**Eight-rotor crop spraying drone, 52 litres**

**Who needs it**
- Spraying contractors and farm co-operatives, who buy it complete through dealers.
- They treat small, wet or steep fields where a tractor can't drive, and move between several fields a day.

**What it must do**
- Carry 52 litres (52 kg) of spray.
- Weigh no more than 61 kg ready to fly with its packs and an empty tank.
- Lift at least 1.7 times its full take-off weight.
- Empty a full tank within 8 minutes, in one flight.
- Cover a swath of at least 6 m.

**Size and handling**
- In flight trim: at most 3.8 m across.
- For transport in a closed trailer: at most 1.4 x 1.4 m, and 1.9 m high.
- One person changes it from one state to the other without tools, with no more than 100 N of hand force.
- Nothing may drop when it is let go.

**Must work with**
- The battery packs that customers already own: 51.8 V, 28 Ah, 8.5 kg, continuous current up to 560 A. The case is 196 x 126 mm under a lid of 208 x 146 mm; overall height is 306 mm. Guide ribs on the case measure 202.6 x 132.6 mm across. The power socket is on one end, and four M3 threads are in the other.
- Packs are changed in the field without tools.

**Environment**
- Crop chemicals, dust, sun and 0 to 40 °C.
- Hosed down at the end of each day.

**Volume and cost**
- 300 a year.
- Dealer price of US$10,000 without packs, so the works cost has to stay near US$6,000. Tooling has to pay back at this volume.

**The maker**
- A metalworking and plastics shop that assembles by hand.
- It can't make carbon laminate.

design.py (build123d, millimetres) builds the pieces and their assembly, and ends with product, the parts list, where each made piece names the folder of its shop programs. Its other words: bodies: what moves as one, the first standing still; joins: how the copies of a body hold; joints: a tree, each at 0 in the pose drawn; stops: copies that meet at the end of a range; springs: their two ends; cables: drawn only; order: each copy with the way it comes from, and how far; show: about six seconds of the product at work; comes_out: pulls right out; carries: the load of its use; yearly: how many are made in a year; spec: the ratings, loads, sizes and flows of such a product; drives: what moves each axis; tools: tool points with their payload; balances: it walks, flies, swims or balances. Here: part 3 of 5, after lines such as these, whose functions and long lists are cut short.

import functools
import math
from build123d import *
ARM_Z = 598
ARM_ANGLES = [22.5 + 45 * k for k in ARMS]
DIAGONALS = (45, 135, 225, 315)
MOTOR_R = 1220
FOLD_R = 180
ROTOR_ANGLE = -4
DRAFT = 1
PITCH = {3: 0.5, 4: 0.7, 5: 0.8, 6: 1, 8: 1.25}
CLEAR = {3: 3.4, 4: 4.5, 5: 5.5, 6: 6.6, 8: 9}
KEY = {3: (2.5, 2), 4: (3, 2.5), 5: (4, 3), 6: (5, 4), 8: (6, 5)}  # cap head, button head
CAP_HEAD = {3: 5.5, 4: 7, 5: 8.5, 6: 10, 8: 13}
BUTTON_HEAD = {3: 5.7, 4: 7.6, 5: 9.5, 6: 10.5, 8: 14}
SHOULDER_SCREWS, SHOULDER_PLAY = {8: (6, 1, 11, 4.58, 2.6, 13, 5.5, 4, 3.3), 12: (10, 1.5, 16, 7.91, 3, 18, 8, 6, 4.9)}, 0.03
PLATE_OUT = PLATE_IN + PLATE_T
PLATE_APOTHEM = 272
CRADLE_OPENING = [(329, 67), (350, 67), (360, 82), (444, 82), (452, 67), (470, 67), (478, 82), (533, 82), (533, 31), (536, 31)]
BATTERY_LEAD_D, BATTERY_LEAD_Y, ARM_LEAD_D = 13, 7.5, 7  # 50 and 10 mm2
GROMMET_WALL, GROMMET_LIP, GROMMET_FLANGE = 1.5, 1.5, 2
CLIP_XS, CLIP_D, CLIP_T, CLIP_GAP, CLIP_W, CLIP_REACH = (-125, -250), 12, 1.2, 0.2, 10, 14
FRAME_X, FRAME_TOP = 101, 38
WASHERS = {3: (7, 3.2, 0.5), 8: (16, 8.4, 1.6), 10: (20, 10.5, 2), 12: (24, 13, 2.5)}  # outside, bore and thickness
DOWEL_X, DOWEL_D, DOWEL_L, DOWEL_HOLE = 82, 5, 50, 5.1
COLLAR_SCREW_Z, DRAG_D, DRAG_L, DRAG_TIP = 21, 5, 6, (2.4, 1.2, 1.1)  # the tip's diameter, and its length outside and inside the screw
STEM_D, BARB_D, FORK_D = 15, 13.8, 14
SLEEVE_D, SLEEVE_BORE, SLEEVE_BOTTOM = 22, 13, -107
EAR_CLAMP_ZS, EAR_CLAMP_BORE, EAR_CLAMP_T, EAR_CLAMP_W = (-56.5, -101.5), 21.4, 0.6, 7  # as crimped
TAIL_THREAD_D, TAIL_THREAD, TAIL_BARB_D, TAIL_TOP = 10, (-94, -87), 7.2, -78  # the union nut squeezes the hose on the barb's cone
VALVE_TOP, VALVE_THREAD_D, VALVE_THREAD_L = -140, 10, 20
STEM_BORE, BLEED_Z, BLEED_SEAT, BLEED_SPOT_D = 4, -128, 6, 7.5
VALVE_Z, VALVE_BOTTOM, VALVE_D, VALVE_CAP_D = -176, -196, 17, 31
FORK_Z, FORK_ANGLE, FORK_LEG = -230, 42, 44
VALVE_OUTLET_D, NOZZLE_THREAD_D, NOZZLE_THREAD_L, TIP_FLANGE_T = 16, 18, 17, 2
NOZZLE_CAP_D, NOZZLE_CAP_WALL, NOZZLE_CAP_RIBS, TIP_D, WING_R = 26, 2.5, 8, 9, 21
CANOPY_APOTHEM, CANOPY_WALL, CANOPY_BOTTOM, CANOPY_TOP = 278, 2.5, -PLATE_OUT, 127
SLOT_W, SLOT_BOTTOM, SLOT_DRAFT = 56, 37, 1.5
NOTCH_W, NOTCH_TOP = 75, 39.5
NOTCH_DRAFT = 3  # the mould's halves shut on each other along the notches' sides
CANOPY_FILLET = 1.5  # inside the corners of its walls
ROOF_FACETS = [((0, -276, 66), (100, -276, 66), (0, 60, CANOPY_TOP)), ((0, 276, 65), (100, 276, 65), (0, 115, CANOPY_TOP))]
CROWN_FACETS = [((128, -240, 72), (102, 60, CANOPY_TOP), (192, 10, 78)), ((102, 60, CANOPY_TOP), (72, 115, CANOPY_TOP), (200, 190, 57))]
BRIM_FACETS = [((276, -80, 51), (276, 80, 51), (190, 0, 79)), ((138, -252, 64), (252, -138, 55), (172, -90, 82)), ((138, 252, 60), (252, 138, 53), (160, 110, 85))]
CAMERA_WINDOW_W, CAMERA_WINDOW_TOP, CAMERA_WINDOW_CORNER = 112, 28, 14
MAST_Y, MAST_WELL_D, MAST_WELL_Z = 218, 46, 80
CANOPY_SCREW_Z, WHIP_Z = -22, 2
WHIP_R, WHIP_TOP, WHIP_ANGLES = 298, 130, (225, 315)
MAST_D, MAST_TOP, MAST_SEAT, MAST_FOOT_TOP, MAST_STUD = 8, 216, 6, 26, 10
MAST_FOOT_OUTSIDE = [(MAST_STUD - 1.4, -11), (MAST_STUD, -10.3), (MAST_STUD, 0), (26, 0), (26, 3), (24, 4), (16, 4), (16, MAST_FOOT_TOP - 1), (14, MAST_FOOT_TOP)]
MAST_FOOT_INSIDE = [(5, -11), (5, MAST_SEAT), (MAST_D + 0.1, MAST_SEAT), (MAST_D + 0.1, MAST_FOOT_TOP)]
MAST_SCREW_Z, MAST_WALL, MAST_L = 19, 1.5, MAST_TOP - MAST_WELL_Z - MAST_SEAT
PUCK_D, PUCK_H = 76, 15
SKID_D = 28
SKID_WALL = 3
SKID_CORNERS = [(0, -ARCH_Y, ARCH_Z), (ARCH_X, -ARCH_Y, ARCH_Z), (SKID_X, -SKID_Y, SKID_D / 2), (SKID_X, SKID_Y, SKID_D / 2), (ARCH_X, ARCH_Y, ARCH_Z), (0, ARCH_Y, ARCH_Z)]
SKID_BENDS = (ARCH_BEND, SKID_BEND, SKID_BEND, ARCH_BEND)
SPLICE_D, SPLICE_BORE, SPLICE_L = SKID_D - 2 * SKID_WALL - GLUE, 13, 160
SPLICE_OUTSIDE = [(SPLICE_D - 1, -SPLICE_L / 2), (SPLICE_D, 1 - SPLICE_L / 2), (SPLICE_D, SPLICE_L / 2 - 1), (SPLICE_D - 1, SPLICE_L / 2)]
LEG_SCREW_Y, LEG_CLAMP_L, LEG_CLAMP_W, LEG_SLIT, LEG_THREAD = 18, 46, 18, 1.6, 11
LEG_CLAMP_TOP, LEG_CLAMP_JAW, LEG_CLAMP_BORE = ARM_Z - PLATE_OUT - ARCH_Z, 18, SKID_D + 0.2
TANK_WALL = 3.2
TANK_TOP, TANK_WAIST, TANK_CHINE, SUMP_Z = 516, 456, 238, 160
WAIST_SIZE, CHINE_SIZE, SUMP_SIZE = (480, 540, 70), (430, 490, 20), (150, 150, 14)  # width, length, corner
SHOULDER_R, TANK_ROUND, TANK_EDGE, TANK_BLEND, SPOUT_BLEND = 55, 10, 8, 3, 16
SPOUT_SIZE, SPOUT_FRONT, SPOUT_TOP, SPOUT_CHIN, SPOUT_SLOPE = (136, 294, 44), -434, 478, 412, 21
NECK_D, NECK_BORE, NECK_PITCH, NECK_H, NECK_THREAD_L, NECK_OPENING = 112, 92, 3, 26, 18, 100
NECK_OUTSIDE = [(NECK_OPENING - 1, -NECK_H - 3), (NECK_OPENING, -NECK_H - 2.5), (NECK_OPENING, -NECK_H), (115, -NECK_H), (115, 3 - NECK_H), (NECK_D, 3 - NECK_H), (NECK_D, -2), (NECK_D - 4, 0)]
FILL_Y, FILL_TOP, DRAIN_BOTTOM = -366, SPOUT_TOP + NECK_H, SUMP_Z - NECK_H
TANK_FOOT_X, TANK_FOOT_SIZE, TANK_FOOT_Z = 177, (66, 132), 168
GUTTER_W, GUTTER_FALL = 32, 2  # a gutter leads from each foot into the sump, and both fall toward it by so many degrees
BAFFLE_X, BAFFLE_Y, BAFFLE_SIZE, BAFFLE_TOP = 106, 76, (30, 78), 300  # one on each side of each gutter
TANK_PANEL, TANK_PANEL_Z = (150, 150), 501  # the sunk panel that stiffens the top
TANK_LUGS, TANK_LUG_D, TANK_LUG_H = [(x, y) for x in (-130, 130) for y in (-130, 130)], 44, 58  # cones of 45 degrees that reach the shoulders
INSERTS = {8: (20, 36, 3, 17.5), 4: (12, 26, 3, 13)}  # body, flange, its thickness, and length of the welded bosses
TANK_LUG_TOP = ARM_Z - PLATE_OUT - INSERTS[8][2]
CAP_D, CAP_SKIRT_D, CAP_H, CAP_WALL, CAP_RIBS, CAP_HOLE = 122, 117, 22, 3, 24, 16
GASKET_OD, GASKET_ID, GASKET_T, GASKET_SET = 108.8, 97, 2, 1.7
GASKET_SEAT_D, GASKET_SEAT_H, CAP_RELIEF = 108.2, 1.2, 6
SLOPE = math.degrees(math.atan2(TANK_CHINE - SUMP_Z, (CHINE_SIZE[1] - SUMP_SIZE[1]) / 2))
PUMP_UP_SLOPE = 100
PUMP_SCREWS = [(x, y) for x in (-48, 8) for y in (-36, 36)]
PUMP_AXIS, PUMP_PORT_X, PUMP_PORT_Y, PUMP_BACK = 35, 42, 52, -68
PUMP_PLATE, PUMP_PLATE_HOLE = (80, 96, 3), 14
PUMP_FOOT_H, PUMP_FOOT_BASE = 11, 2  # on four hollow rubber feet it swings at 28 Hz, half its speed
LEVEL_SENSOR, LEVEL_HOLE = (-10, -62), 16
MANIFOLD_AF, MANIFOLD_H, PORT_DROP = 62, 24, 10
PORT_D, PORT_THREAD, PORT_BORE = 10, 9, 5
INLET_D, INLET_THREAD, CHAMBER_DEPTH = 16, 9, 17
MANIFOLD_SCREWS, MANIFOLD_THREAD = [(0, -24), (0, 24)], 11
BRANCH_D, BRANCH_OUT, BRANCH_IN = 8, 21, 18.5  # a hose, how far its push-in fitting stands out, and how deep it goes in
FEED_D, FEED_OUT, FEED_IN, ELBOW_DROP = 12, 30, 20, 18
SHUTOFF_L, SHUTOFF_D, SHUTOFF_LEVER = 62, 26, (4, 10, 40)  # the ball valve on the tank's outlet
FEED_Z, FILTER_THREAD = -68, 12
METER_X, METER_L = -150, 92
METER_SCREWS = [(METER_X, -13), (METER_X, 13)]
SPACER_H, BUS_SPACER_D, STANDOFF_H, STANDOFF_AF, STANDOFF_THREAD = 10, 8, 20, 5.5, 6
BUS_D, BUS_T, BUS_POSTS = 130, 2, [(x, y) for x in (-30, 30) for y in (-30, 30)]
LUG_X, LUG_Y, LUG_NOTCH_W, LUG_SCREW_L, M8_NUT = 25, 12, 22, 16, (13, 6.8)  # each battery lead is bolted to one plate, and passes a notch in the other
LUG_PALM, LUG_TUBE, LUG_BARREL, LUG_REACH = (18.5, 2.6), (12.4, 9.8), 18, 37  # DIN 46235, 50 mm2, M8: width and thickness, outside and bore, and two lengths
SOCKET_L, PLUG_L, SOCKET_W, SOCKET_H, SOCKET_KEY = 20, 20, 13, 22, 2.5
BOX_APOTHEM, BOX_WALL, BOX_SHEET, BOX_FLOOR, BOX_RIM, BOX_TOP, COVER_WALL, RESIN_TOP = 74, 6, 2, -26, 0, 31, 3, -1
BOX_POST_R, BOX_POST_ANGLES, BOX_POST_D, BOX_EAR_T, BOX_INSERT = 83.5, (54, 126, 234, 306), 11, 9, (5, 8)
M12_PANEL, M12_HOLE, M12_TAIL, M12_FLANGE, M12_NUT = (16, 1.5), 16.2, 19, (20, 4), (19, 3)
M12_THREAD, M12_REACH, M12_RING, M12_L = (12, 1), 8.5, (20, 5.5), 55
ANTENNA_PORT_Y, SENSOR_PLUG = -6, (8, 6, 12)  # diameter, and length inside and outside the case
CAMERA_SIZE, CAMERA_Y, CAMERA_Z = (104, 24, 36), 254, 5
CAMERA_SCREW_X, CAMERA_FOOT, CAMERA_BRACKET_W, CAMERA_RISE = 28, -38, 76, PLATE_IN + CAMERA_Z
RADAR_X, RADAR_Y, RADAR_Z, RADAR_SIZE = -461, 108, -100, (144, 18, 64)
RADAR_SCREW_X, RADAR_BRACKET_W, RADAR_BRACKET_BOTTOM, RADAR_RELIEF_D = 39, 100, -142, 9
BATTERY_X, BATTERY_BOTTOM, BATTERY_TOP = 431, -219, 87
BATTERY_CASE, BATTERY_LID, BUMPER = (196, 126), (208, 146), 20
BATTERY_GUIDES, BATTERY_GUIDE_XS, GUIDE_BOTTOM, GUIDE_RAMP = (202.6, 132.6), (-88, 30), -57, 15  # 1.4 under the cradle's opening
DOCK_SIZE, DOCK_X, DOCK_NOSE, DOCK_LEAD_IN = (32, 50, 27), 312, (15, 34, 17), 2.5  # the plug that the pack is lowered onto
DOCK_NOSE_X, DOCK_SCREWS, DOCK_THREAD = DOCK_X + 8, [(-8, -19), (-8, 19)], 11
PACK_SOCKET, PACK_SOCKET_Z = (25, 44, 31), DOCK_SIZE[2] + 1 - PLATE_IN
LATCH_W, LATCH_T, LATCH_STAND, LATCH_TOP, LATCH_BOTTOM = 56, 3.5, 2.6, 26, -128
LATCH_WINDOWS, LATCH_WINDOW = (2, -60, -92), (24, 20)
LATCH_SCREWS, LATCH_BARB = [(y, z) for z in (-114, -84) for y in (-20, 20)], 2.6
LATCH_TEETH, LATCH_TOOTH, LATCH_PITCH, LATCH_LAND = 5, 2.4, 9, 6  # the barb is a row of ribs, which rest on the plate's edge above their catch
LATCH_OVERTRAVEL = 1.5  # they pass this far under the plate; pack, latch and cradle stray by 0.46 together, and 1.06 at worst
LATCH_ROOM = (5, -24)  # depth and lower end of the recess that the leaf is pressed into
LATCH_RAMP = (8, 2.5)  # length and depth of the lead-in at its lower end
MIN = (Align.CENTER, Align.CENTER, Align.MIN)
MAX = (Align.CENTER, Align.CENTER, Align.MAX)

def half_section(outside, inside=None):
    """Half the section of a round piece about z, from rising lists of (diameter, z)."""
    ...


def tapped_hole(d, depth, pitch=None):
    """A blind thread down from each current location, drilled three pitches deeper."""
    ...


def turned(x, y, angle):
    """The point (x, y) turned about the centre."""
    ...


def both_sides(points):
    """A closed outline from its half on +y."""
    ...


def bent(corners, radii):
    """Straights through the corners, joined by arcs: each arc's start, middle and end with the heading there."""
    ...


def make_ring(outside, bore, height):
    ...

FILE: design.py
def make_hose_nut():
    low, high = TAIL_THREAD[0] + 2, TAIL_TOP + 1
    with BuildPart() as nut:
        revolve(half_section([(SLEEVE_BORE - 0.6, low), (SLEEVE_BORE - 0.6, high - 2), (SLEEVE_BORE - 2.6, high)],
                             [(TAIL_THREAD_D, low), (TAIL_THREAD_D, TAIL_THREAD[1] + 2), (TAIL_BARB_D + 2, TAIL_THREAD[1] + 2), (TAIL_BARB_D + 2, TAIL_TOP - 5), (BRANCH_D + 0.1, TAIL_TOP - 3), (BRANCH_D + 0.1, high)]), Axis.Z)
    return nut.part


def make_ear_clamp():
    with BuildPart() as clamp:
        with BuildSketch():
            for wall, mode in ((EAR_CLAMP_T, Mode.ADD), (0, Mode.SUBTRACT)):
                Circle(EAR_CLAMP_BORE / 2 + wall, mode=mode)
                Rectangle(2 + 2 * wall, EAR_CLAMP_BORE / 2 + 2, align=(Align.CENTER, Align.MIN), mode=mode)
                with Locations((0, EAR_CLAMP_BORE / 2 + 2.2)):
                    SlotOverall(6 + 2 * wall, 1.4 + 2 * wall, mode=mode)
        extrude(amount=EAR_CLAMP_W / 2, both=True)
    return clamp.part


def make_anti_drip_valve():
    with BuildPart() as valve:
        revolve(half_section([(VALVE_OUTLET_D, VALVE_BOTTOM - 10), (VALVE_OUTLET_D, VALVE_BOTTOM), (22, VALVE_BOTTOM), (22, VALVE_BOTTOM + 4), (VALVE_D, VALVE_BOTTOM + 7), (VALVE_D, VALVE_TOP)]), Axis.Z)
        with BuildSketch(Plane.XY.offset(VALVE_TOP)):
            SlotOverall(30, 10, rotation=90)
        extrude(amount=-4)
        with Locations(Pos(0, 0, VALVE_Z) * Rot(0, 90, 0)):  # the diaphragm's chamber and its ribbed cap
            Cylinder(7.5, 16, align=MIN)
            with Locations((0, 0, 15)):
                Cylinder(VALVE_CAP_D / 2, 16, align=MIN)
                with PolarLocations(VALVE_CAP_D / 2, 8):
                    Box(3, 3, 15, align=MIN)
            with Locations((0, 0, 31)):
                Cone(13, 8, 13, align=MIN)
        with Locations((0, 0, VALVE_TOP)):
            Hole(STEM_BORE / 2 + 0.5)
            Cylinder(VALVE_THREAD_D / 2, VALVE_THREAD_L + 1, align=MAX, mode=Mode.SUBTRACT)
    return valve.part


def fork_leg(side):
    """The end of a leg of the twin nozzle, z pointing along the spray."""
    return Pos(0, 0, FORK_Z) * Rot(180 + side * FORK_ANGLE, 0, 0) * Pos(0, 0, FORK_LEG)


def make_nozzle_fork():
    with BuildPart() as fork:
        revolve(half_section([(FORK_D, FORK_Z), (FORK_D, VALVE_BOTTOM - 20), (26, VALVE_BOTTOM - 16), (26, VALVE_BOTTOM)]), Axis.Z)
        with Locations((0, 0, VALVE_BOTTOM - 3)):
            Box(4, 34, 13, align=MAX)
        with Locations((0, 0, FORK_Z)):
            Sphere(FORK_D / 2 + 1.5)
        with Locations(fork_leg(-1), fork_leg(1)):
            Cylinder(FORK_D / 2 - 0.2, FORK_LEG - 3, align=MAX)
            Cylinder(NOZZLE_THREAD_D / 2, NOZZLE_THREAD_L + 2, align=MAX)
            Cylinder(STEM_BORE / 2, FORK_LEG, align=MAX, mode=Mode.SUBTRACT)
        with Locations((0, 0, VALVE_BOTTOM)):
            Cylinder(VALVE_OUTLET_D / 2, 11, align=MAX, mode=Mode.SUBTRACT)
            Cylinder(STEM_BORE / 2 + 1, VALVE_BOTTOM - FORK_Z + 3, align=MAX, mode=Mode.SUBTRACT)
    return fork.part


def make_nozzle_cap():
    """Origin on the end of the fork's leg."""
    top = TIP_FLANGE_T + NOZZLE_CAP_WALL
    with BuildPart() as cap:
        with Locations((0, 0, -NOZZLE_THREAD_L)):
            Cone(NOZZLE_CAP_D / 2, NOZZLE_CAP_D / 2 - 0.7, NOZZLE_THREAD_L + top, align=MIN)
        with BuildSketch(Plane.XY.offset(-NOZZLE_THREAD_L)):
            Rectangle(2.8, 2 * WING_R)
            with PolarLocations(NOZZLE_CAP_D / 2, NOZZLE_CAP_RIBS):
                Rectangle(3, 2.8)
        extrude(amount=NOZZLE_THREAD_L + TIP_FLANGE_T, taper=DRAFT)
        with Locations((0, 0, TIP_FLANGE_T)):
            Cylinder(NOZZLE_THREAD_D / 2, 2 * NOZZLE_THREAD_L, align=MAX, mode=Mode.SUBTRACT)
        Hole(TIP_D / 2 + 0.15)
    return cap.part


def make_nozzle_tip():
    with BuildPart() as tip:
        revolve(half_section([(15, 0), (15, TIP_FLANGE_T), (TIP_D, TIP_FLANGE_T), (TIP_D, 8), (TIP_D - 3, 10)], [(STEM_BORE, 0), (STEM_BORE, 6), (1, 8), (1, 10)]), Axis.Z)
        with Locations((0, 0, 10)):
            Box(TIP_D, 1.4, 3, mode=Mode.SUBTRACT)
    return tip.part


# ---- Canopy and antennas


def skirt_face(z):
    """How far the skirt's outside lies from the centre at that height."""
    return CANOPY_APOTHEM - (z - CANOPY_BOTTOM) * math.tan(math.radians(DRAFT))


def faceted(facets, inset):
    """The drafted octagon under a roof of flat facets, all moved in by inset."""
    with BuildPart() as body:
        with BuildSketch(Plane.XY.offset(CANOPY_BOTTOM)):
            RegularPolygon(CANOPY_APOTHEM - inset, 8, major_radius=False, rotation=22.5)
        extrude(amount=CANOPY_TOP - CANOPY_BOTTOM - inset, taper=DRAFT)
        for corners, sides in [(corners, (1,)) for corners in ROOF_FACETS] + [(corners, (1, -1)) for corners in facets]:
            for side in sides:
                a, b, c = (Vector(side * x, y, z) for x, y, z in corners)
                normal = (b - a).cross(c - a).normalized()
                split(bisect_by=Plane(a, z_dir=normal * math.copysign(1, normal.Z)).offset(-inset), keep=Keep.BOTTOM)
    return body.part


@functools.cache
def canopy_body(inset):
    """Crown and brim, with the slots for the folded arms and the mast's well."""
    with BuildPart() as body:
        add(faceted(CROWN_FACETS, inset))
        add(faceted(BRIM_FACETS, inset))
        with BuildPart(mode=Mode.PRIVATE) as slot:
            with BuildSketch(Plane.XY.offset(CANOPY_TOP + 5)), Locations((70, 0)):
                SlotCenterToCenter(140, SLOT_W + 2 * inset + 2 * (CANOPY_TOP + 5 - SLOT_BOTTOM) * math.tan(math.radians(SLOT_DRAFT)))
            extrude(amount=SLOT_BOTTOM - CANOPY_TOP - 5, taper=SLOT_DRAFT)
        with PolarLocations(FOLD_R, 8, ARM_ANGLES[0]):
            add(slot.part, mode=Mode.SUBTRACT)
        with BuildPart(mode=Mode.PRIVATE) as well:
            Cone(MAST_WELL_D / 2 + inset, MAST_WELL_D / 2 + inset + 4, 40, align=MIN)
            fillet(well.edges().group_by(Axis.Z)[0], CANOPY_FILLET + inset)
        with Locations((0, MAST_Y, MAST_WELL_Z - inset)):
            add(well.part, mode=Mode.SUBTRACT)
    return body.part


def canopy_hollow():
    """The room under the canopy, rounded where the roof's facets meet each other, the skirt, the slots and the well."""
    with BuildPart() as hollow:
        add(canopy_body(CANOPY_WALL))
        fillet([edge for edge in hollow.edges() if (edge @ 0.5).Z > NOTCH_TOP], CANOPY_FILLET)
    return hollow.part


def notch_outline(half, top):
    """The corners of a notch that widens toward the skirt's lower edge."""
    flare = (top - CANOPY_BOTTOM) * math.tan(math.radians(NOTCH_DRAFT))
    return [(y, z) for z, y in both_sides([(CANOPY_BOTTOM, half + flare), (top, half)])]


@functools.cache
def canopy_notches(reach=50):
    """What is left out of the skirt: for the arm roots, the cradles and the camera."""
    with BuildPart() as notches:
        with BuildSketch(Plane.XZ.offset(-PLATE_APOTHEM + 30)) as window:
            Polygon(*notch_outline(CAMERA_WINDOW_W / 2, CAMERA_WINDOW_TOP), align=None)
            fillet(window.vertices().group_by(Axis.Y)[-1], CAMERA_WINDOW_CORNER)
        extrude(amount=reach, dir=(0, 1, 0))
        for angle, half, top, back in [(a, NOTCH_W / 2, NOTCH_TOP, FOLD_R + FRAME_X - 10) for a in ARM_ANGLES] + [(a, 100, SLOT_BOTTOM, PLATE_APOTHEM - 10) for a in (0, 180)]:
            with BuildSketch(Plane.YZ.rotated((0, 0, angle)).offset(back)):
                Polygon(*notch_outline(half, top), align=None)
            extrude(amount=reach, dir=(*turned(1, 0, angle), 0))
    return notches.part


@functools.cache
def canopy_moulding():
    with BuildPart() as shell:
        add(canopy_body(0))
        add(canopy_hollow(), mode=Mode.SUBTRACT)
        add(canopy_notches(), mode=Mode.SUBTRACT)
        with Locations((0, MAST_Y, MAST_WELL_Z)):
            Hole(MAST_STUD / 2 + 0.25, 2 * CANOPY_WALL)
    return shell.part


def on_skirt(angle, z):
    """A place on the skirt's outside, z pointing out."""
    return Rot(0, 0, angle) * Pos(skirt_face(z), 0, z) * Rot(0, 90, 0)


def make_canopy():
    with BuildPart() as canopy:
        add(canopy_moulding())
        with Locations(*[on_skirt(angle, CANOPY_SCREW_Z) for angle in DIAGONALS]):
            Hole(CLEAR[3] / 2, 2 * CANOPY_WALL)
        with Locations(*[on_skirt(angle, WHIP_Z) for angle in WHIP_ANGLES]):
            Hole(CLEAR[6] / 2, 2 * CANOPY_WALL)
    return canopy.part

def make_mast_foot():
    with BuildPart() as foot:
        revolve(half_section(MAST_FOOT_OUTSIDE, MAST_FOOT_INSIDE), Axis.Z)
        with Locations(Pos(0, 0, MAST_SCREW_Z) * Rot(0, 90, 0)):
            Cylinder(1.5, 10, align=MIN, mode=Mode.SUBTRACT)
    return foot.part


def make_mast():
    return make_ring(MAST_D, MAST_D - 2 * MAST_WALL, MAST_L)


def make_satellite_antenna():
    """Origin on the top of the mast."""
    with BuildPart() as puck:
        revolve(half_section([(14, -10), (16, 0), (PUCK_D - 8, 0), (PUCK_D, 4), (PUCK_D, PUCK_H - 6), (PUCK_D - 8, PUCK_H - 2), (PUCK_D - 30, PUCK_H)]), Axis.Z)
        with Locations(Pos(0, -PUCK_D / 2 + 2, 1) * Rot(90, 0, 0)):
            Cylinder(4.5, 12)
        Cylinder(MAST_D / 2 + 0.05, 10, align=MAX, mode=Mode.SUBTRACT)
    return puck.part


def make_whip_antenna():
    """Its stud passes through the skirt along -z, and the whip stands along -x."""
    out, height = WHIP_R - skirt_face(WHIP_Z), WHIP_TOP - WHIP_Z
    with BuildPart() as whip:
        Cylinder(3, 9, align=MAX)
        Cylinder(4.8, out, align=MIN)
        with Locations(Pos(6, 0, out) * Rot(0, -90, 0)):
            Cylinder(5.5, 36, align=MIN)
            Cone(5, 3, height + 6, align=MIN)
    return whip.part


# ---- Skids


def make_skid_loop():
    with BuildPart() as loop:
        with BuildLine() as path:
            start = SKID_CORNERS[0]
            for arc in bent(SKID_CORNERS, SKID_BENDS):
                Line(start, arc[0][0])
                ThreePointArc(*[point for point, _ in arc])
                start = arc[-1][0]
            Line(start, SKID_CORNERS[-1])
        with BuildSketch(Plane(SKID_CORNERS[0], z_dir=(1, 0, 0))):
            Circle(SKID_D / 2)
            Circle(SKID_D / 2 - SKID_WALL, mode=Mode.SUBTRACT)
        sweep(path=path.wire())
    return loop.part


def make_skid_splice():
    with BuildPart() as splice:
        revolve(half_section(SPLICE_OUTSIDE), Axis.Z)
        Hole(SPLICE_BORE / 2)
    return splice.part


def make_leg_clamp():
    """z runs along the tube and y up to the plate; the screw on +x draws the slit shut."""
    with BuildPart() as clamp:
        with BuildSketch() as side:
            with Locations((0, LEG_CLAMP_TOP)):
                Rectangle(LEG_CLAMP_L, LEG_CLAMP_TOP + LEG_CLAMP_JAW, align=(Align.CENTER, Align.MAX))
            fillet(side.vertices(), 2)
        extrude(amount=LEG_CLAMP_W / 2, both=True)
        Hole(LEG_CLAMP_BORE / 2)
        Box(LEG_CLAMP_L, LEG_SLIT, LEG_CLAMP_W, align=(Align.MIN, Align.CENTER, Align.CENTER), mode=Mode.SUBTRACT)
        with Locations(Pos(LEG_SCREW_Y, LEG_CLAMP_TOP, 0) * Rot(-90, 0, 0)):
            Cylinder(CLEAR[4] / 2, LEG_CLAMP_TOP, align=MAX, mode=Mode.SUBTRACT)
            Hole(2)
        with Locations(Pos(-LEG_SCREW_Y, LEG_CLAMP_TOP, 0) * Rot(-90, 0, 0)):
            tapped_hole(4, LEG_THREAD)
    return clamp.part


# ---- Tank and spray circuit

PUMP_PLACE = Location(Plane((0, SUMP_SIZE[1] / 2, SUMP_Z), x_dir=(0, *turned(1, 0, SLOPE)), z_dir=(0, *turned(0, -1, SLOPE)))) * Pos(PUMP_UP_SLOPE, 0, 0)


def tank_section(size, z, inset):
    with BuildSketch(Plane.XY.offset(z)) as section:
        RectangleRounded(size[0] - 2 * inset, size[1] - 2 * inset, size[2] - inset)
    return section.sketch


def tank_lobe(centre, size, root, end, inset):
    """A rounded, drafted block from the height root to the height end."""
    way = math.copysign(1, end - root)
    grow = abs(end - root) * math.tan(math.radians(1.5 * DRAFT))
    with BuildPart() as lobe:
        with BuildSketch(Plane.XY.offset(root)), Locations(centre):
            RectangleRounded(size[0] + 2 * (grow - inset), size[1] + 2 * (grow - inset), TANK_EDGE + 2 + grow - inset)
        extrude(amount=end - root - way * inset, taper=1.5 * DRAFT)
        fillet(lobe.edges().group_by(Axis.Z)[-1 if way > 0 else 0], TANK_EDGE - inset)
    return lobe.part


def tank_foot(inset):
    """The foot on +x with its gutter; they share one sloping floor."""
    root, bottom = TANK_CHINE + 12, SUMP_Z - 5
    grow = (root - TANK_FOOT_Z) * math.tan(math.radians(1.5 * DRAFT)) - inset
    floor = Plane((TANK_FOOT_X, 0, TANK_FOOT_Z), z_dir=(-math.sin(math.radians(GUTTER_FALL)), 0, math.cos(math.radians(GUTTER_FALL)))).offset(inset)
    with BuildPart() as foot:
        with BuildSketch(Plane.XY.offset(root)) as plan:
            with Locations((TANK_FOOT_X, 0)):
                RectangleRounded(TANK_FOOT_SIZE[0] + 2 * grow, TANK_FOOT_SIZE[1] + 2 * grow, TANK_EDGE + 2 + grow)
                RectangleRounded(TANK_FOOT_X - 30, GUTTER_W + 2 * grow, TANK_EDGE + 2 + grow, align=(Align.MAX, Align.CENTER))
            fillet([v for v in plan.vertices() if abs(v.X - TANK_FOOT_X + TANK_FOOT_SIZE[0] / 2 + grow) < 0.01 and abs(v.Y) < GUTTER_W], TANK_EDGE - grow)
        extrude(amount=bottom - root, taper=1.5 * DRAFT)
        split(bisect_by=floor)
        fillet(foot.faces().sort_by(Axis.Z)[0].edges(), TANK_EDGE - inset)
    return foot.part


@functools.cache
def tank_body(inset):
    """The tank's outside, or with inset its inside."""
    slope = math.radians(SLOPE + 2)
    chin = Plane((0, SPOUT_FRONT, SPOUT_CHIN), z_dir=(0, *turned(0, 1, -SPOUT_SLOPE))).offset(inset)
    with BuildPart() as spout:
        extrude(Pos(0, SPOUT_FRONT + SPOUT_SIZE[1] / 2) * tank_section(SPOUT_SIZE, SPOUT_TOP - inset, inset), TANK_CHINE - SPOUT_TOP, taper=DRAFT / 2)
        fillet(spout.edges().group_by(Axis.Z)[-1], TANK_EDGE - inset)
        split(bisect_by=chin)
        fillet(spout.faces().filter_by(chin).edges(), TANK_ROUND - inset)
    with BuildPart() as body:
        loft([tank_section(SUMP_SIZE, SUMP_Z + inset, inset * math.tan(slope / 2)), tank_section(CHINE_SIZE, TANK_CHINE + inset * 0.68, inset * 0.93), tank_section(WAIST_SIZE, TANK_WAIST, inset)], ruled=True)
        extrude(tank_section(WAIST_SIZE, TANK_WAIST, inset), TANK_TOP - TANK_WAIST - inset, taper=DRAFT)
        fillet(body.edges().group_by(Axis.Z)[-1], SHOULDER_R - inset)
        fillet([edge for edge in body.edges().filter_by(Plane.XY) if edge.center().Z < TANK_WAIST + 1], TANK_ROUND - inset)
        add(spout.part)
        fillet(body.edges(Select.NEW), SPOUT_BLEND + inset)
        with Locations(*[(x, y, TANK_LUG_TOP - inset) for x, y in TANK_LUGS]):
            top = TANK_LUG_D / 2 - inset * math.tan(math.radians(22.5))
            Cone(top + TANK_LUG_H, top, TANK_LUG_H, align=MAX)
        fillet(body.edges(Select.NEW), TANK_BLEND + inset)
        fillet(body.edges().group_by(Axis.Z)[-1], TANK_EDGE - inset)
        with PolarLocations(0, 2):
            add(tank_foot(inset))
        fillet(body.edges(Select.NEW), TANK_BLEND + inset)
        baffles = [tank_lobe((x, y), BAFFLE_SIZE, SUMP_Z, BAFFLE_TOP, -inset) for x in (-BAFFLE_X, BAFFLE_X) for y in (-BAFFLE_Y, BAFFLE_Y)]
        add([*baffles, tank_lobe((0, 0), TANK_PANEL, TANK_LUG_TOP, TANK_PANEL_Z, -inset)], mode=Mode.SUBTRACT)
        fillet(body.edges(Select.NEW), 2 * TANK_BLEND - inset)
    return body.part


def make_tank():
    with BuildPart() as tank:
        add(tank_body(0))
        add(tank_body(TANK_WALL), mode=Mode.SUBTRACT)
        with Locations((0, FILL_Y, FILL_TOP - NECK_H), (0, 0, SUMP_Z)):
            Hole(NECK_OPENING / 2, 2 * TANK_WALL)
        with Locations(*[(x, y, TANK_LUG_TOP) for x, y in TANK_LUGS]):
            Hole(INSERTS[8][0] / 2, 2 * TANK_WALL)
        with Locations(*[PUMP_PLACE * Pos(x, y, 0) for x, y in PUMP_SCREWS]):
            Hole(INSERTS[4][0] / 2, 2 * TANK_WALL)
        with Locations(PUMP_PLACE * Pos(*LEVEL_SENSOR, 0)):
            Hole(LEVEL_HOLE / 2, 2 * TANK_WALL)
    return tank.part


def make_tank_neck():
    """Origin in its rim; it is spin-welded into the tank."""
    with BuildPart() as neck:
        revolve(half_section(NECK_OUTSIDE), Axis.Z)
        Hole(NECK_BORE / 2)
    return neck.part


def cap_body():
    """The cap before it is hollowed; its origin lies in the middle of the ceiling."""
    with BuildPart() as cap:
        with Locations((0, 0, CAP_WALL)):
            Cone(CAP_SKIRT_D / 2 + 0.25, CAP_SKIRT_D / 2 - 0.25, CAP_H, align=MAX)
        fillet(cap.edges().sort_by(Axis.Z)[-1], 2)
        with BuildSketch(Plane.XY.offset(CAP_WALL - CAP_H)), PolarLocations(CAP_D / 2 - 2, CAP_RIBS):
            Rectangle(4, 2.6)
        extrude(amount=CAP_H - 3, taper=DRAFT)
        Hole(CAP_HOLE / 2 + 0.1)
    return cap.part


def make_tank_cap():
    with BuildPart() as cap:
        add(cap_body())
        Cylinder(GASKET_SEAT_D / 2, CAP_H, align=MAX, mode=Mode.SUBTRACT)
        with Locations((0, 0, -GASKET_SEAT_H)):
            Cylinder(NECK_D / 2, CAP_H, align=MAX, mode=Mode.SUBTRACT)
    return cap.part


def make_cap_gasket():
    return make_ring(GASKET_OD, GASKET_ID, GASKET_T)


def make_vent():
    with BuildPart() as vent:
        revolve(half_section([(CAP_HOLE - 2, -8), (CAP_HOLE + 2.5, -2), (CAP_HOLE + 2.5, 0), (CAP_HOLE + 1, 0), (CAP_HOLE + 1, CAP_WALL), (22, CAP_WALL), (20, CAP_WALL + 1.5)]), Axis.Z)
        Hole(1)
    return vent.part


def make_fill_screen():
    with BuildPart() as screen:
        revolve(half_section([(70, -48), (NECK_BORE - 1, 0), (GASKET_ID - 1, 0), (GASKET_ID - 1, 1.2)], [(0, -48), (0, -47), (68, -47), (NECK_BORE - 3, 1.2)]), Axis.Z)
        with GridLocations(12, 12, 4, 4):
            Hole(3.5)
    return screen.part


def make_outlet_filter():
    """Its threaded foot is the outlet's nut."""
    with BuildPart() as strainer:
        revolve(half_section([(40, 0), (40, 8), (36, 8), (34, 42)], [(CAP_HOLE, 0), (CAP_HOLE, FILTER_THREAD), (21, FILTER_THREAD), (21, 8), (32, 8), (31, 40), (0, 40), (0, 42)]), Axis.Z)
        with Locations((0, 0, 23)), PolarLocations(17, 6):
            Box(8, 8, 26, mode=Mode.SUBTRACT)
    return strainer.part


def make_hose_elbow(thread_l):
    """Thread up along +z from its seat; the hose comes in from +x."""
    with BuildPart() as elbow:
        revolve(half_section([(17, -ELBOW_DROP - 11), (22, -ELBOW_DROP - 8), (22, -2), (26, -2), (26, 0), (INLET_D, 0), (INLET_D, thread_l - 0.5), (INLET_D - 1, thread_l)]), Axis.Z)
        with Locations(Pos(0, 0, -ELBOW_DROP) * Rot(0, 90, 0)):
            Cylinder(9.5, FEED_OUT, align=MIN)
            Cylinder(4.2, FEED_OUT, align=MIN, mode=Mode.SUBTRACT)
            with Locations((0, 0, FEED_OUT)):
                Hole(FEED_D / 2 + 0.1, FEED_IN)
        with Locations((0, 0, -ELBOW_DROP - 5)):
            Cylinder(5, 50, align=MIN, mode=Mode.SUBTRACT)
    return elbow.part


def make_shutoff_valve():
    """Origin in the elbow's face, z pointing along the hose and x down. Its lever and the stub of hose that joins it to the elbow are drawn as one with it, and the stub fills the elbow's port."""
    middle = SHUTOFF_L / 2
    with BuildPart() as valve:
        revolve(half_section([(FEED_D + 0.2, 1 - FEED_IN), (FEED_D + 0.2, 0), (19, 0), (19, middle - 12), (SHUTOFF_D, middle - 10), (SHUTOFF_D, middle + 10), (19, middle + 12), (19, SHUTOFF_L)]), Axis.Z)
        with Locations(Pos(0, 0, middle) * Rot(0, 90, 0)):
            Cylinder(5, 18, align=MIN)
        with Locations((17, 0, middle - 6)):
            Box(*SHUTOFF_LEVER, align=(Align.MIN, Align.CENTER, Align.MIN))
        Hole(4.2)
        with Locations((0, 0, SHUTOFF_L)):
            Hole(FEED_D / 2 + 0.1, FEED_IN)
    return valve.part


def make_hose_fitting():
    with BuildPart() as fitting:
        revolve(half_section([(PORT_D - 1, 1 - PORT_THREAD), (PORT_D, 1.5 - PORT_THREAD), (PORT_D, 0), (13.8, 0), (13.8, BRANCH_IN), (10, BRANCH_IN), (10, BRANCH_OUT - 1.4), (13, BRANCH_OUT - 1.4), (13, BRANCH_OUT)]), Axis.Z)
        with BuildSketch():
            RegularPolygon(7, 6, major_radius=False)
        extrude(amount=5)
        Hole(PORT_BORE / 2)
        with Locations((0, 0, BRANCH_OUT)):
            Hole(BRANCH_D / 2 + 0.1, BRANCH_IN)
    return fitting.part


def manifold_port(angle):
    return Rot(0, 0, angle) * Pos(MANIFOLD_AF / 2, 0, -PORT_DROP) * Rot(0, 90, 0)


def make_manifold():
    """Origin in the middle of its top."""
    with BuildPart() as manifold:
        with BuildSketch():
            RegularPolygon(MANIFOLD_AF / 2, 8, major_radius=False)
        extrude(amount=-MANIFOLD_H)
        with Locations(Pos(0, 0, -MANIFOLD_H) * Rot(180, 0, 0)):
            Cylinder(INLET_D / 2, INLET_THREAD, align=MAX, mode=Mode.SUBTRACT)
            Cylinder((INLET_D - 1.5) / 2, CHAMBER_DEPTH, align=MAX, mode=Mode.SUBTRACT)
        with Locations(*[manifold_port(angle) for angle in ARM_ANGLES]):
            tapped_hole(PORT_D, PORT_THREAD, 1)
            Cylinder(PORT_BORE / 2, MANIFOLD_AF / 2 - 5, align=MAX, mode=Mode.SUBTRACT)
        with Locations(*MANIFOLD_SCREWS):
            tapped_hole(4, MANIFOLD_THREAD)
    return manifold.part


def make_flow_meter():
    """Origin in the middle of its mounting face."""
    drop = -PLATE_OUT - FEED_Z
    with BuildPart() as meter:
        Box(44, 38, drop + 10, align=MAX)
        chamfer(meter.edges().filter_by(Axis.Z), 4)
        with Locations(Pos(0, 0, -drop) * Rot(0, 90, 0)):
            Cylinder(9.5, METER_L)
            Hole(4.2)
            with Locations((0, 0, -METER_L / 2), (0, 0, METER_L / 2)):
                Hole(FEED_D / 2 + 0.1, FEED_IN)
        with Locations(*[(0, y) for _, y in METER_SCREWS]):
            tapped_hole(4, 11)
    return meter.part


def make_pump():
    """Its plate lies on z = 0 and its shaft along x."""
    with BuildPart() as pump:
        with BuildSketch(), Locations((PUMP_SCREWS[0][0] / 2 + PUMP_SCREWS[-1][0] / 2, 0)):
            RectangleRounded(*PUMP_PLATE[:2], 10)
        extrude(amount=PUMP_PLATE[2])
        with Locations((-20, 0, 0)):
            Box(60, 30, 14, align=MIN)
        with Locations(Pos(PUMP_BACK, 0, PUMP_AXIS) * Rot(0, 90, 0)):
            Cylinder(27, 90, align=MIN)
        with BuildSketch(Plane.YZ.offset(PUMP_BACK + 90)), Locations((0, PUMP_AXIS)):
            RectangleRounded(60, 60, 12)
        extrude(amount=36)
        with Locations((PUMP_BACK + 132, 0, PUMP_AXIS)):  # pressure switch
            Box(16, 28, 34)
        with Locations(Pos(PUMP_PORT_X, 0, PUMP_AXIS) * Rot(90, 0, 0)):
            Cylinder(9.5, 2 * PUMP_PORT_Y)
            Hole(4.2)
            with Locations((0, 0, -PUMP_PORT_Y), (0, 0, PUMP_PORT_Y)):
                Hole(FEED_D / 2 + 0.1, FEED_IN)
        with Locations(*PUMP_SCREWS):
            Hole(PUMP_PLATE_HOLE / 2, PUMP_PLATE[2])
        with Locations(Pos(PUMP_BACK + 4, 0, PUMP_AXIS) * Rot(0, 90, 0)):
            Cylinder(4.02, 140, mode=Mode.SUBTRACT)
            with Locations((0, 0, 8)):
                Cylinder(15.5, 50, align=MIN, mode=Mode.SUBTRACT)
            with Locations((0, 0, 70)):
                Cylinder(13, 14, align=MIN, mode=Mode.SUBTRACT)
    return pump.part


def make_pump_foot():
    """A hollow ball of rubber that is buttoned into the pump's plate; its screw goes down through it, onto a moulded-in eyelet."""
    neck, seat, lip = PUMP_PLATE_HOLE, PUMP_FOOT_H, PUMP_FOOT_H + PUMP_PLATE[2]
    with BuildPart() as foot:
        revolve(half_section([(12, 0), (20, 4), (20, 7), (neck + 3, seat), (neck, seat), (neck, lip), (neck + 3, lip), (neck - 1, lip + 2)],
                             [(CLEAR[4], 0), (CLEAR[4], PUMP_FOOT_BASE), (11, PUMP_FOOT_BASE), (16.5, 4.8), (16.5, 6.4), (11, seat), (11, lip + 2)]), Axis.Z)
    return foot.part


def make_pump_shaft():
    """The rotor with the eccentric that works the diaphragm."""
    with BuildPart() as shaft:
        revolve(half_section([(8, -3), (8, 8.2), (30, 8.2), (30, 57.8), (8, 57.8), (8, 72)]), Axis.Z)
        with Locations((2, 0, 71)):
            Cylinder(9, 11, align=MIN)
    return shaft.part


def make_level_sensor():
    """Its rubber body is pushed into the tank's wall, prism first."""
    with BuildPart() as sensor:
        revolve(half_section([(1, -16), (10, -11), (LEVEL_HOLE - 2, -9), (LEVEL_HOLE + 2.5, -5), (LEVEL_HOLE + 1.2, -TANK_WALL), (LEVEL_HOLE + 1.2, 0), (24, 0), (24, 6), (21, 8)]), Axis.Z)
    return sensor.part


def make_tank_insert(d):
    """A blind polyethylene boss round a moulded-in nut; its flange is spin-welded on the tank, which it seals, and bears under 1 MPa."""
    body, head, thick, length = INSERTS[d]
    with BuildPart() as insert:
        revolve(half_section([(body - 1, -length), (body, 0.5 - length), (body, 0), (head, 0), (head, thick)]), Axis.Z)
        with Locations((0, 0, thick)):
            Cylinder(d / 2, length - 1, align=MAX, mode=Mode.SUBTRACT)
    return insert.part


# ---- Batteries


def make_battery():
    """Origin in the arm plane; +x points away from the hub."""
    with BuildPart() as bumper:
        Box(BUMPER, BUMPER, BUMPER + 4, align=MIN)
        chamfer(bumper.edges().filter_by(Plane.XY), 2.8)
    with BuildPart() as battery:
        with BuildSketch(Plane.XY.offset(BATTERY_BOTTOM + 3)):
            RectangleRounded(*BATTERY_CASE, 5)
        extrude(amount=PLATE_OUT - BATTERY_BOTTOM - 3)
        with Locations((0, 0, BATTERY_BOTTOM)), GridLocations(BATTERY_CASE[0] + 6 - BUMPER, BATTERY_CASE[1] + 6 - BUMPER, 2, 2):
            add(bumper.part)
        for plane, offsets, case, guide in zip((Plane.XZ, Plane.YZ), ((-45, 45), BATTERY_GUIDE_XS), BATTERY_CASE, BATTERY_GUIDES):  # ramped ribs centre it in the cradle
            with BuildSketch(*[plane.offset(offset) for offset in offsets]):
                Polygon(*[(across, z) for z, across in both_sides([(GUIDE_BOTTOM, case / 2 - 0.5), (GUIDE_BOTTOM + GUIDE_RAMP, guide / 2), (PLATE_OUT, guide / 2)])][::-1], align=None)
            extrude(amount=4, both=True)
        with Locations((-BATTERY_CASE[0] / 2, 0, PACK_SOCKET_Z)):
            Box(*PACK_SOCKET, align=(Align.MAX, Align.CENTER, Align.MIN))
        chamfer([edge for edge in battery.edges().filter_by_position(Axis.Z, PACK_SOCKET_Z, PACK_SOCKET_Z) if edge.center().X < -BATTERY_CASE[0] / 2 - 1], DOCK_LEAD_IN)
        with BuildPart() as lid:
            with Locations((0, 0, PLATE_OUT)):
                Box(BATTERY_LID[0] - 4, BATTERY_LID[1] - 4, BATTERY_TOP - PLATE_OUT - 2, align=MIN)
            chamfer(lid.edges().group_by(Axis.Z)[-1].filter_by(Axis.X), 7)
        with GridLocations(BATTERY_LID[0] - BUMPER, BATTERY_LID[1] - BUMPER, 2, 2):
            for z, height in ((PLATE_OUT, 9), (PLATE_OUT + 13, 9), (BATTERY_TOP - 26, 26)):
                with Locations((0, 0, z)):
                    Box(BUMPER, BUMPER, height, align=MIN)
        with Locations((0, 0, BATTERY_TOP)):  # the carrying strap in its trough
            Box(BATTERY_LID[0], 56, 12, align=MAX, mode=Mode.SUBTRACT)
            Box(150, 36, 14, align=MAX)
        with Locations((BATTERY_CASE[0] / 2, 0, BATTERY_BOTTOM)):
            Box(8, 30, LATCH_BOTTOM - BATTERY_BOTTOM - 4, align=MIN, mode=Mode.SUBTRACT)
        with Locations((BATTERY_CASE[0] / 2, 0, LATCH_ROOM[1])):
            Box(2 * LATCH_ROOM[0], LATCH_W + 2, LATCH_TOP + 2 - LATCH_ROOM[1], align=MIN, mode=Mode.SUBTRACT)
        with Locations(*[Pos(BATTERY_CASE[0] / 2, y, z) * Rot(0, 90, 0) for y, z in LATCH_SCREWS]):
            tapped_hole(3, 7)
        with Locations((DOCK_NOSE_X - BATTERY_X, 0, PACK_SOCKET_Z)):
            Box(*DOCK_NOSE, align=MIN, mode=Mode.SUBTRACT)
    return battery.part


def make_battery_latch():
    """A leaf that stands off the battery's end, z pointing out and y up; its barb catches under the cradle."""
    top, catch = LATCH_STAND + LATCH_T, -PLATE_OUT - LATCH_OVERTRAVEL
    land, crest = CRADLE_OPENING[-1][0] - BATTERY_X - BATTERY_CASE[0] / 2, top + LATCH_BARB
    with BuildPart() as latch:
        with BuildSketch(Plane.XY.offset(LATCH_STAND)):
            with Locations((0, LATCH_BOTTOM)):
                RectangleRounded(LATCH_W, LATCH_TOP - LATCH_BOTTOM, 3, align=(Align.CENTER, Align.MIN))
        extrude(amount=LATCH_T, taper=DRAFT)
        with BuildSketch(Plane.XY.offset(LATCH_STAND)), Locations(*[(0, y) for y in LATCH_WINDOWS]):
            RectangleRounded(*LATCH_WINDOW, 2)
        extrude(amount=LATCH_T, taper=-DRAFT, mode=Mode.SUBTRACT)
        with BuildSketch(Plane.XY.offset(LATCH_STAND)), Locations(*LATCH_SCREWS):
            Circle(4)
        extrude(amount=-LATCH_STAND, taper=DRAFT)
        with BuildSketch(*[Plane.YZ.offset(LATCH_PITCH * (k - LATCH_TEETH // 2)) for k in range(LATCH_TEETH)]):
            Polygon((catch - 12, top), (catch + LATCH_LAND + 2, top), (catch + LATCH_LAND, land), (catch, land), (catch - (crest - land) * math.tan(math.radians(DRAFT)), crest), (catch - 2, crest), align=None)
        extrude(amount=LATCH_TOOTH / 2, both=True)
        with BuildSketch(Plane.YZ):
            Polygon((LATCH_BOTTOM, top - LATCH_RAMP[1]), (LATCH_BOTTOM + LATCH_RAMP[0], top), (LATCH_BOTTOM, top), align=None)
        extrude(amount=LATCH_W, both=True, mode=Mode.SUBTRACT)
        with Locations(*[(x, y, top) for x, y in LATCH_SCREWS]):
            CounterBoreHole(CLEAR[3] / 2, 3.1, 2)
    return latch.part


def make_battery_plug():
    """It stands on the lower plate. Its nose floats by 1 mm and finds the pack's socket; lifting the pack out breaks the circuit."""
    with BuildPart() as plug:
        Box(*DOCK_SIZE, align=MIN)
        chamfer(plug.edges().filter_by(Axis.Z), 2)
        with Locations((DOCK_NOSE_X - DOCK_X, 0, DOCK_SIZE[2])):
            Box(*DOCK_NOSE, align=MIN)
        chamfer(plug.edges().group_by(Axis.Z)[-1], DOCK_LEAD_IN)
        with Locations(*[Pos(x, y, 0) * Rot(180, 0, 0) for x, y in DOCK_SCREWS]):
            tapped_hole(4, DOCK_THREAD)
    return plug.part


# ---- Bought electronics


def socket_section(inset=0):
    """Two cut corners key it."""
    with BuildSketch() as section:
        Rectangle(SOCKET_W - 2 * inset, SOCKET_H - 2 * inset)
        chamfer(section.vertices().group_by(Axis.Y)[-1], SOCKET_KEY)
    return section.sketch


def make_bus_socket():
    """Its two tabs are soldered between the bus plates, and a pigtail comes from its two signal pins; x points out from the plates' rim."""
    with BuildPart() as socket:
        extrude(Plane.YZ * socket_section(), SOCKET_L)
        with Locations((0, 0, SPACER_H / 2 - 1.5), (0, 0, 1.5 - SPACER_H / 2)):
            Box(10, SOCKET_W - 5, 3, align=(Align.MAX, Align.CENTER, Align.CENTER))
        with Locations((SOCKET_L, 0, -1)):
            Box(24, SOCKET_W - 3, 16, mode=Mode.SUBTRACT)
        with BuildSketch(Plane.XZ), Locations((SOCKET_L - 6, SOCKET_H / 2)):  # the catch for the plug's latch
            Polygon((0, 0), (3, 0), (0, 1), align=None)
        extrude(amount=3, both=True)
    return socket.part


def make_bus_plug():
    with BuildPart() as plug:
        extrude(Plane.YZ * socket_section(), PLUG_L)
        with Locations((0, 0, -1)):
            Box(22, SOCKET_W - 3, 16)
        with BuildSketch(Plane.XZ), Locations((0, SOCKET_H / 2)):  # the latch
            Polygon((-9, 1.2), (-7, 0.4), (-6.1, 0.4), (-6.1, 1.2), (8, 1.2), (8, 0), (11, 0), (11, 2.4), (-9, 2.4), align=None)
        extrude(amount=3, both=True)
    return plug.part


def lug_body():
    """Its palm lies on z = 0 round the bolt, and its barrel points along x."""
    (width, thick), tube = LUG_PALM, LUG_TUBE[0]
    barrel = Plane.YZ.offset(LUG_REACH - LUG_BARREL)
    with BuildPart() as lug:
        with BuildSketch():
            Circle(width / 2)
            Rectangle(width / 2, width, align=(Align.MIN, Align.CENTER))
        extrude(amount=thick)
        with BuildSketch(Plane.YZ.offset(width / 2)):
            RectangleRounded(width, thick, 0.5, align=(Align.CENTER, Align.MIN))
        with BuildSketch(barrel):
            RectangleRounded(tube, tube, tube / 2 - 0.2, align=(Align.CENTER, Align.MIN))
        loft()
        with BuildSketch(barrel):
            Circle(tube / 2, align=(Align.CENTER, Align.MIN))
        extrude(amount=LUG_BARREL)
    return lug.part


def make_cable_lug():
    with BuildPart() as lug:
        add(lug_body())
        Hole(WASHERS[8][1] / 2)
        with Locations(Pos(LUG_REACH, 0, LUG_TUBE[0] / 2) * Rot(0, 90, 0)):
            Hole(LUG_TUBE[1] / 2, LUG_BARREL - 1)
    return lug.part


def lug_room():
    """What a lug, its bolt and its lead take up in the resin"""
    head, washer = -BUS_T - 0.55 * 8, LUG_PALM[1] + WASHERS[8][2]
    with BuildPart() as room:
        add(lug_body())
        revolve(half_section([(BUTTON_HEAD[8], head), (BUTTON_HEAD[8], 0), (WASHERS[8][0], 0), (WASHERS[8][0], washer + M8_NUT[1]), (CLEAR[8], washer + M8_NUT[1]), (CLEAR[8], LUG_SCREW_L - BUS_T)]), Axis.Z)
        with Locations(Pos(LUG_REACH, 0, LUG_TUBE[0] / 2) * Rot(0, 90, 0)):
            Cylinder(BATTERY_LEAD_D / 2, BOX_APOTHEM, align=MIN)
    return room.part


def make_panel_socket():
    """Origin under its flange, which seals on the panel with an O-ring; its pigtail leaves along -z."""
    (d, _), (flange, face) = M12_PANEL, M12_FLANGE
    with BuildPart() as socket:
        revolve(half_section([(9, -M12_TAIL), (9, 4 - M12_TAIL), (d - 1.5, 4 - M12_TAIL), (d, 5 - M12_TAIL), (d, 0), (flange, 0), (flange, face - 0.5), (flange - 1, face)]), Axis.Z)
        with Locations((0, 0, face)):
            Hole(M12_THREAD[0] / 2, M12_REACH + 0.5)
    return socket.part


def make_round_plug():
    """Origin in the face of its socket; the ring that screws it in is drawn as one with its body"""
    (d, _), (ring, ring_l), end = M12_THREAD, M12_RING, M12_L - M12_REACH
    with BuildPart() as plug:
        revolve(half_section([(d - 1, -M12_REACH), (d, 0.5 - M12_REACH), (d, 0), (ring, 0), (ring, ring_l), (ring - 1, ring_l), (ring - 1, end - 10), (ring - 3, end - 10), (ring - 4, end)]), Axis.Z)
    return plug.part


def make_sensor_plug():
    """Origin in the face of its socket."""
    d, inside, outside = SENSOR_PLUG
    with BuildPart() as plug:
        revolve(half_section([(d - 3, -inside), (d - 2, 0.5 - inside), (d - 2, 0), (d, 0), (d, outside - 4), (d - 3, outside)]), Axis.Z)
    return plug.part


def make_module(size, holes=(), sockets=()):
    """A cased unit that stands on z = 0."""
    with BuildPart() as case:
        with BuildSketch():
            RectangleRounded(*size[:2], 4)
        extrude(amount=size[2])
        chamfer(case.edges().group_by(Axis.Z)[-1], 1.5)
        for x in holes:
            with Locations(Pos(x, 0, 0) * Rot(180, 0, 0)):
                tapped_hole(4, 8)
        for socket in sockets:
            with Locations(socket):
                Cylinder(SENSOR_PLUG[0] / 2 - 1, SENSOR_PLUG[1], align=MAX, mode=Mode.SUBTRACT)
    return case.part


def make_obstacle_radar():
    width, depth, height = RADAR_SIZE
    with BuildPart() as radar:
        add(make_module((width, height, depth), (-RADAR_SCREW_X, RADAR_SCREW_X)))
        with Locations((0, 0, depth)), GridLocations(16, 13, 8, 4):
            Box(11, 8, 1.6, mode=Mode.SUBTRACT)
    return radar.part


def make_camera():
    """Its back lies on z = 0; a lamp stands on each side of the lens."""
    width, depth, height = CAMERA_SIZE
    with BuildPart() as camera:
        with BuildSketch():
            RectangleRounded(width, height, height / 2 - 2)
        extrude(amount=depth)
        chamfer(camera.edges().group_by(Axis.Z)[-1], 1.5)
        with Locations((0, 0, depth)):
            with GridLocations(66, 0, 2, 1):
                Cone(7, 11, 4, align=MAX, mode=Mode.SUBTRACT)
            Cylinder(9, 5, align=MIN)
            with Locations((0, 0, 5)):
                Cone(3, 7, 2, align=MAX, mode=Mode.SUBTRACT)
        with Locations(*[Pos(side * CAMERA_SCREW_X, 0, 0) * Rot(180, 0, 0) for side in (-1, 1)]):
            tapped_hole(3, 8)
    return camera.part


# ---- Fasteners


def screw_body(d, length, head, key):
    with BuildPart() as screw:
        revolve(half_section([(d - 1.2 * PITCH[d], -length), (d, 0.6 * PITCH[d] - length), (d, 0), *head]), Axis.Z)
        with BuildSketch(Plane.XY.offset(head[-1][1])):
            RegularPolygon(key / 2, 6, major_radius=False)
        extrude(amount=-0.55 * head[-1][1], mode=Mode.SUBTRACT)
    return screw.part


def make_cap_screw(d, length):
    return screw_body(d, length, [(CAP_HEAD[d], 0), (CAP_HEAD[d], 0.9 * d), (0.9 * CAP_HEAD[d], d)], KEY[d][0])


def make_button_screw(d, length):
    head, height = BUTTON_HEAD[d], 0.55 * d
    return screw_body(d, length, [(head, 0), (head, 0.15 * height), (0.9 * head, 0.4 * height), (0.5 * head, height)], KEY[d][1])


def make_shoulder_screw(d, length):
    """Origin at the shoulder's end."""
    m, pitch, tail, neck_d, neck_l, head_d, head_h, key, key_depth = SHOULDER_SCREWS[d]
    shoulder, top = d - SHOULDER_PLAY, length + head_h
    with BuildPart() as screw:
        revolve(half_section([(m - 1.2 * pitch, -tail), (m, 0.6 * pitch - tail), (m, -neck_l), (neck_d, -neck_l), (neck_d, 0), (shoulder - 0.4, 0), (shoulder, 0.2),
                              (shoulder, length), (head_d, length), (head_d, top - 0.6), (head_d - 1.2, top)]), Axis.Z)
        with BuildSketch(Plane.XY.offset(top)):
            RegularPolygon(key / 2, 6, major_radius=False)
        extrude(amount=-key_depth, mode=Mode.SUBTRACT)
    return screw.part


def make_set_screw(d, length):
    with BuildPart() as screw:
        Cylinder(d / 2, length, align=MAX)
        with BuildSketch():
            RegularPolygon(d / 4, 6, major_radius=False)
        extrude(amount=-d / 2, mode=Mode.SUBTRACT)
    return screw.part


def make_drag_screw():
    """Origin in the end of its nylon tip."""
    tip_d, outside, inside = DRAG_TIP
    with BuildPart() as screw:
        with Locations((0, 0, outside)):
            Cylinder(DRAG_D / 2, DRAG_L - outside, align=MIN)
            chamfer(screw.edges().filter_by(GeomType.CIRCLE), 0.6 * PITCH[DRAG_D])
            Cylinder(tip_d / 2, inside, align=MIN, mode=Mode.SUBTRACT)
        with BuildSketch(Plane.XY.offset(DRAG_L)):
            RegularPolygon(DRAG_D / 4, 6, major_radius=False)
        extrude(amount=-2, mode=Mode.SUBTRACT)
    return screw.part


def make_drag_tip():
    tip_d, outside, inside = DRAG_TIP
    with BuildPart() as tip:
        Cylinder(tip_d / 2, outside + inside, align=MIN)
        chamfer(tip.edges().sort_by(Axis.Z)[0], 0.08 * tip_d)
    return tip.part


def make_heat_insert():
    with BuildPart() as insert:
        Cylinder(BOX_INSERT[0] / 2, BOX_INSERT[1], align=MAX)
        Hole(2)
    return insert.part


def make_dowel():
    with BuildPart() as dowel:
        Cylinder(DOWEL_D / 2, DOWEL_L, align=MIN)
        chamfer(dowel.edges().filter_by(GeomType.CIRCLE), 0.5)
    return dowel.part


def make_nut(d, across, height):
    with BuildPart() as nut:
        with BuildSketch():
            RegularPolygon(across / 2, 6, major_radius=False)
            Circle(d / 2, mode=Mode.SUBTRACT)
        extrude(amount=height)
    return nut.part

def make_lock_nut(d, across, flats, height):
    with BuildPart() as nut:
        add(make_nut(d, across, flats))
        with Locations((0, 0, flats)):
            Cone(0.47 * across, 0.4 * across, height - flats, align=MIN)
        Hole(d / 2)
    return nut.part


def make_grommet(hole, wall):
    """It is pushed straight in, tapered lip first; the panel reaches from z = 0 down to -wall."""
    lip, flange = hole + 2 * GROMMET_LIP, hole + 2 * GROMMET_FLANGE
    with BuildPart() as grommet:
        revolve(half_section([(hole - 1, -wall - 2), (lip, -wall), (hole, -wall), (hole, 0), (flange, 0), (flange - 1, GROMMET_FLANGE)]), Axis.Z)
        Hole(hole / 2 - GROMMET_WALL)
    return grommet.part


def make_cable_clip():
    """A P-clip that stands on z = 0, with its loop over the origin and its screw on +x."""
    loop, bend, end = (CLIP_D + CLIP_T) / 2, 1 + CLIP_T / 2, CLIP_REACH + CLIP_W / 2
    centre, leg = loop + CLIP_T / 2, 1.5 * CLIP_T + CLIP_GAP
    fall = math.asin((centre - leg - bend) / (loop + bend))
    knee = (loop + bend) * math.cos(fall)
    with BuildPart() as clip:
        with BuildLine(Plane.XZ) as path:
            Line((end, CLIP_T / 2), (0, CLIP_T / 2))
            CenterArc((0, centre), loop, -90, -270 - math.degrees(fall))
            CenterArc((knee, leg + bend), bend, 180 - math.degrees(fall), 90 + math.degrees(fall))
            Line((knee, leg), (end, leg))
        with BuildSketch(Plane(origin=(end, 0, CLIP_T / 2), x_dir=(0, 1, 0), z_dir=(-1, 0, 0))):
            Rectangle(CLIP_W, CLIP_T)
        sweep(path=path.line)
        with Locations((CLIP_REACH, 0)):
            Cylinder(2.2, 10, mode=Mode.SUBTRACT)
        fillet(clip.edges().filter_by(Axis.Z).group_by(Axis.X)[-1], 0.4 * CLIP_W)
    return clip.part


def make_standoff():
    undercut = 1.5 * PITCH[3]
    with BuildPart() as standoff:
        Cylinder(0.59 * STANDOFF_AF, STANDOFF_H, align=MIN)
        chamfer(standoff.edges().filter_by(GeomType.CIRCLE), 0.08 * STANDOFF_AF)
        with BuildSketch():
            RegularPolygon(STANDOFF_AF / 2, 6, major_radius=False, rotation=30)
        extrude(amount=STANDOFF_H, mode=Mode.INTERSECT)
        with Locations((0, 0, STANDOFF_H)):
            Hole(1.5, STANDOFF_THREAD)
        Cylinder(1.5 - 0.65 * PITCH[3], undercut, align=MAX)
        with Locations((0, 0, -undercut)):
            Cylinder(1.5, STANDOFF_THREAD - undercut, align=MAX)
        chamfer(standoff.edges().group_by(Axis.Z)[0], 0.6 * PITCH[3])
    return standoff.part


# ---- Where the pieces stand

OUT, DOWN, LEFT, RIGHT = Rot(0, 90, 0), Rot(180, 0, 0), Rot(-90, 0, 0), Rot(90, 0, 0)  # turn z to +x, -z, +y and -y
HUB = Pos(0, 0, ARM_Z)
FOLDS = [HUB * Rot(0, 0, angle) * Pos(FOLD_R, 0, 0) for angle in ARM_ANGLES]
DRIVES = [HUB * Rot(0, 0, angle) * Pos(MOTOR_R, 0, 0) for angle in ARM_ANGLES]
ROTORS = [drive * Rot(0, 0, ROTOR_ANGLE) for drive in DRIVES]
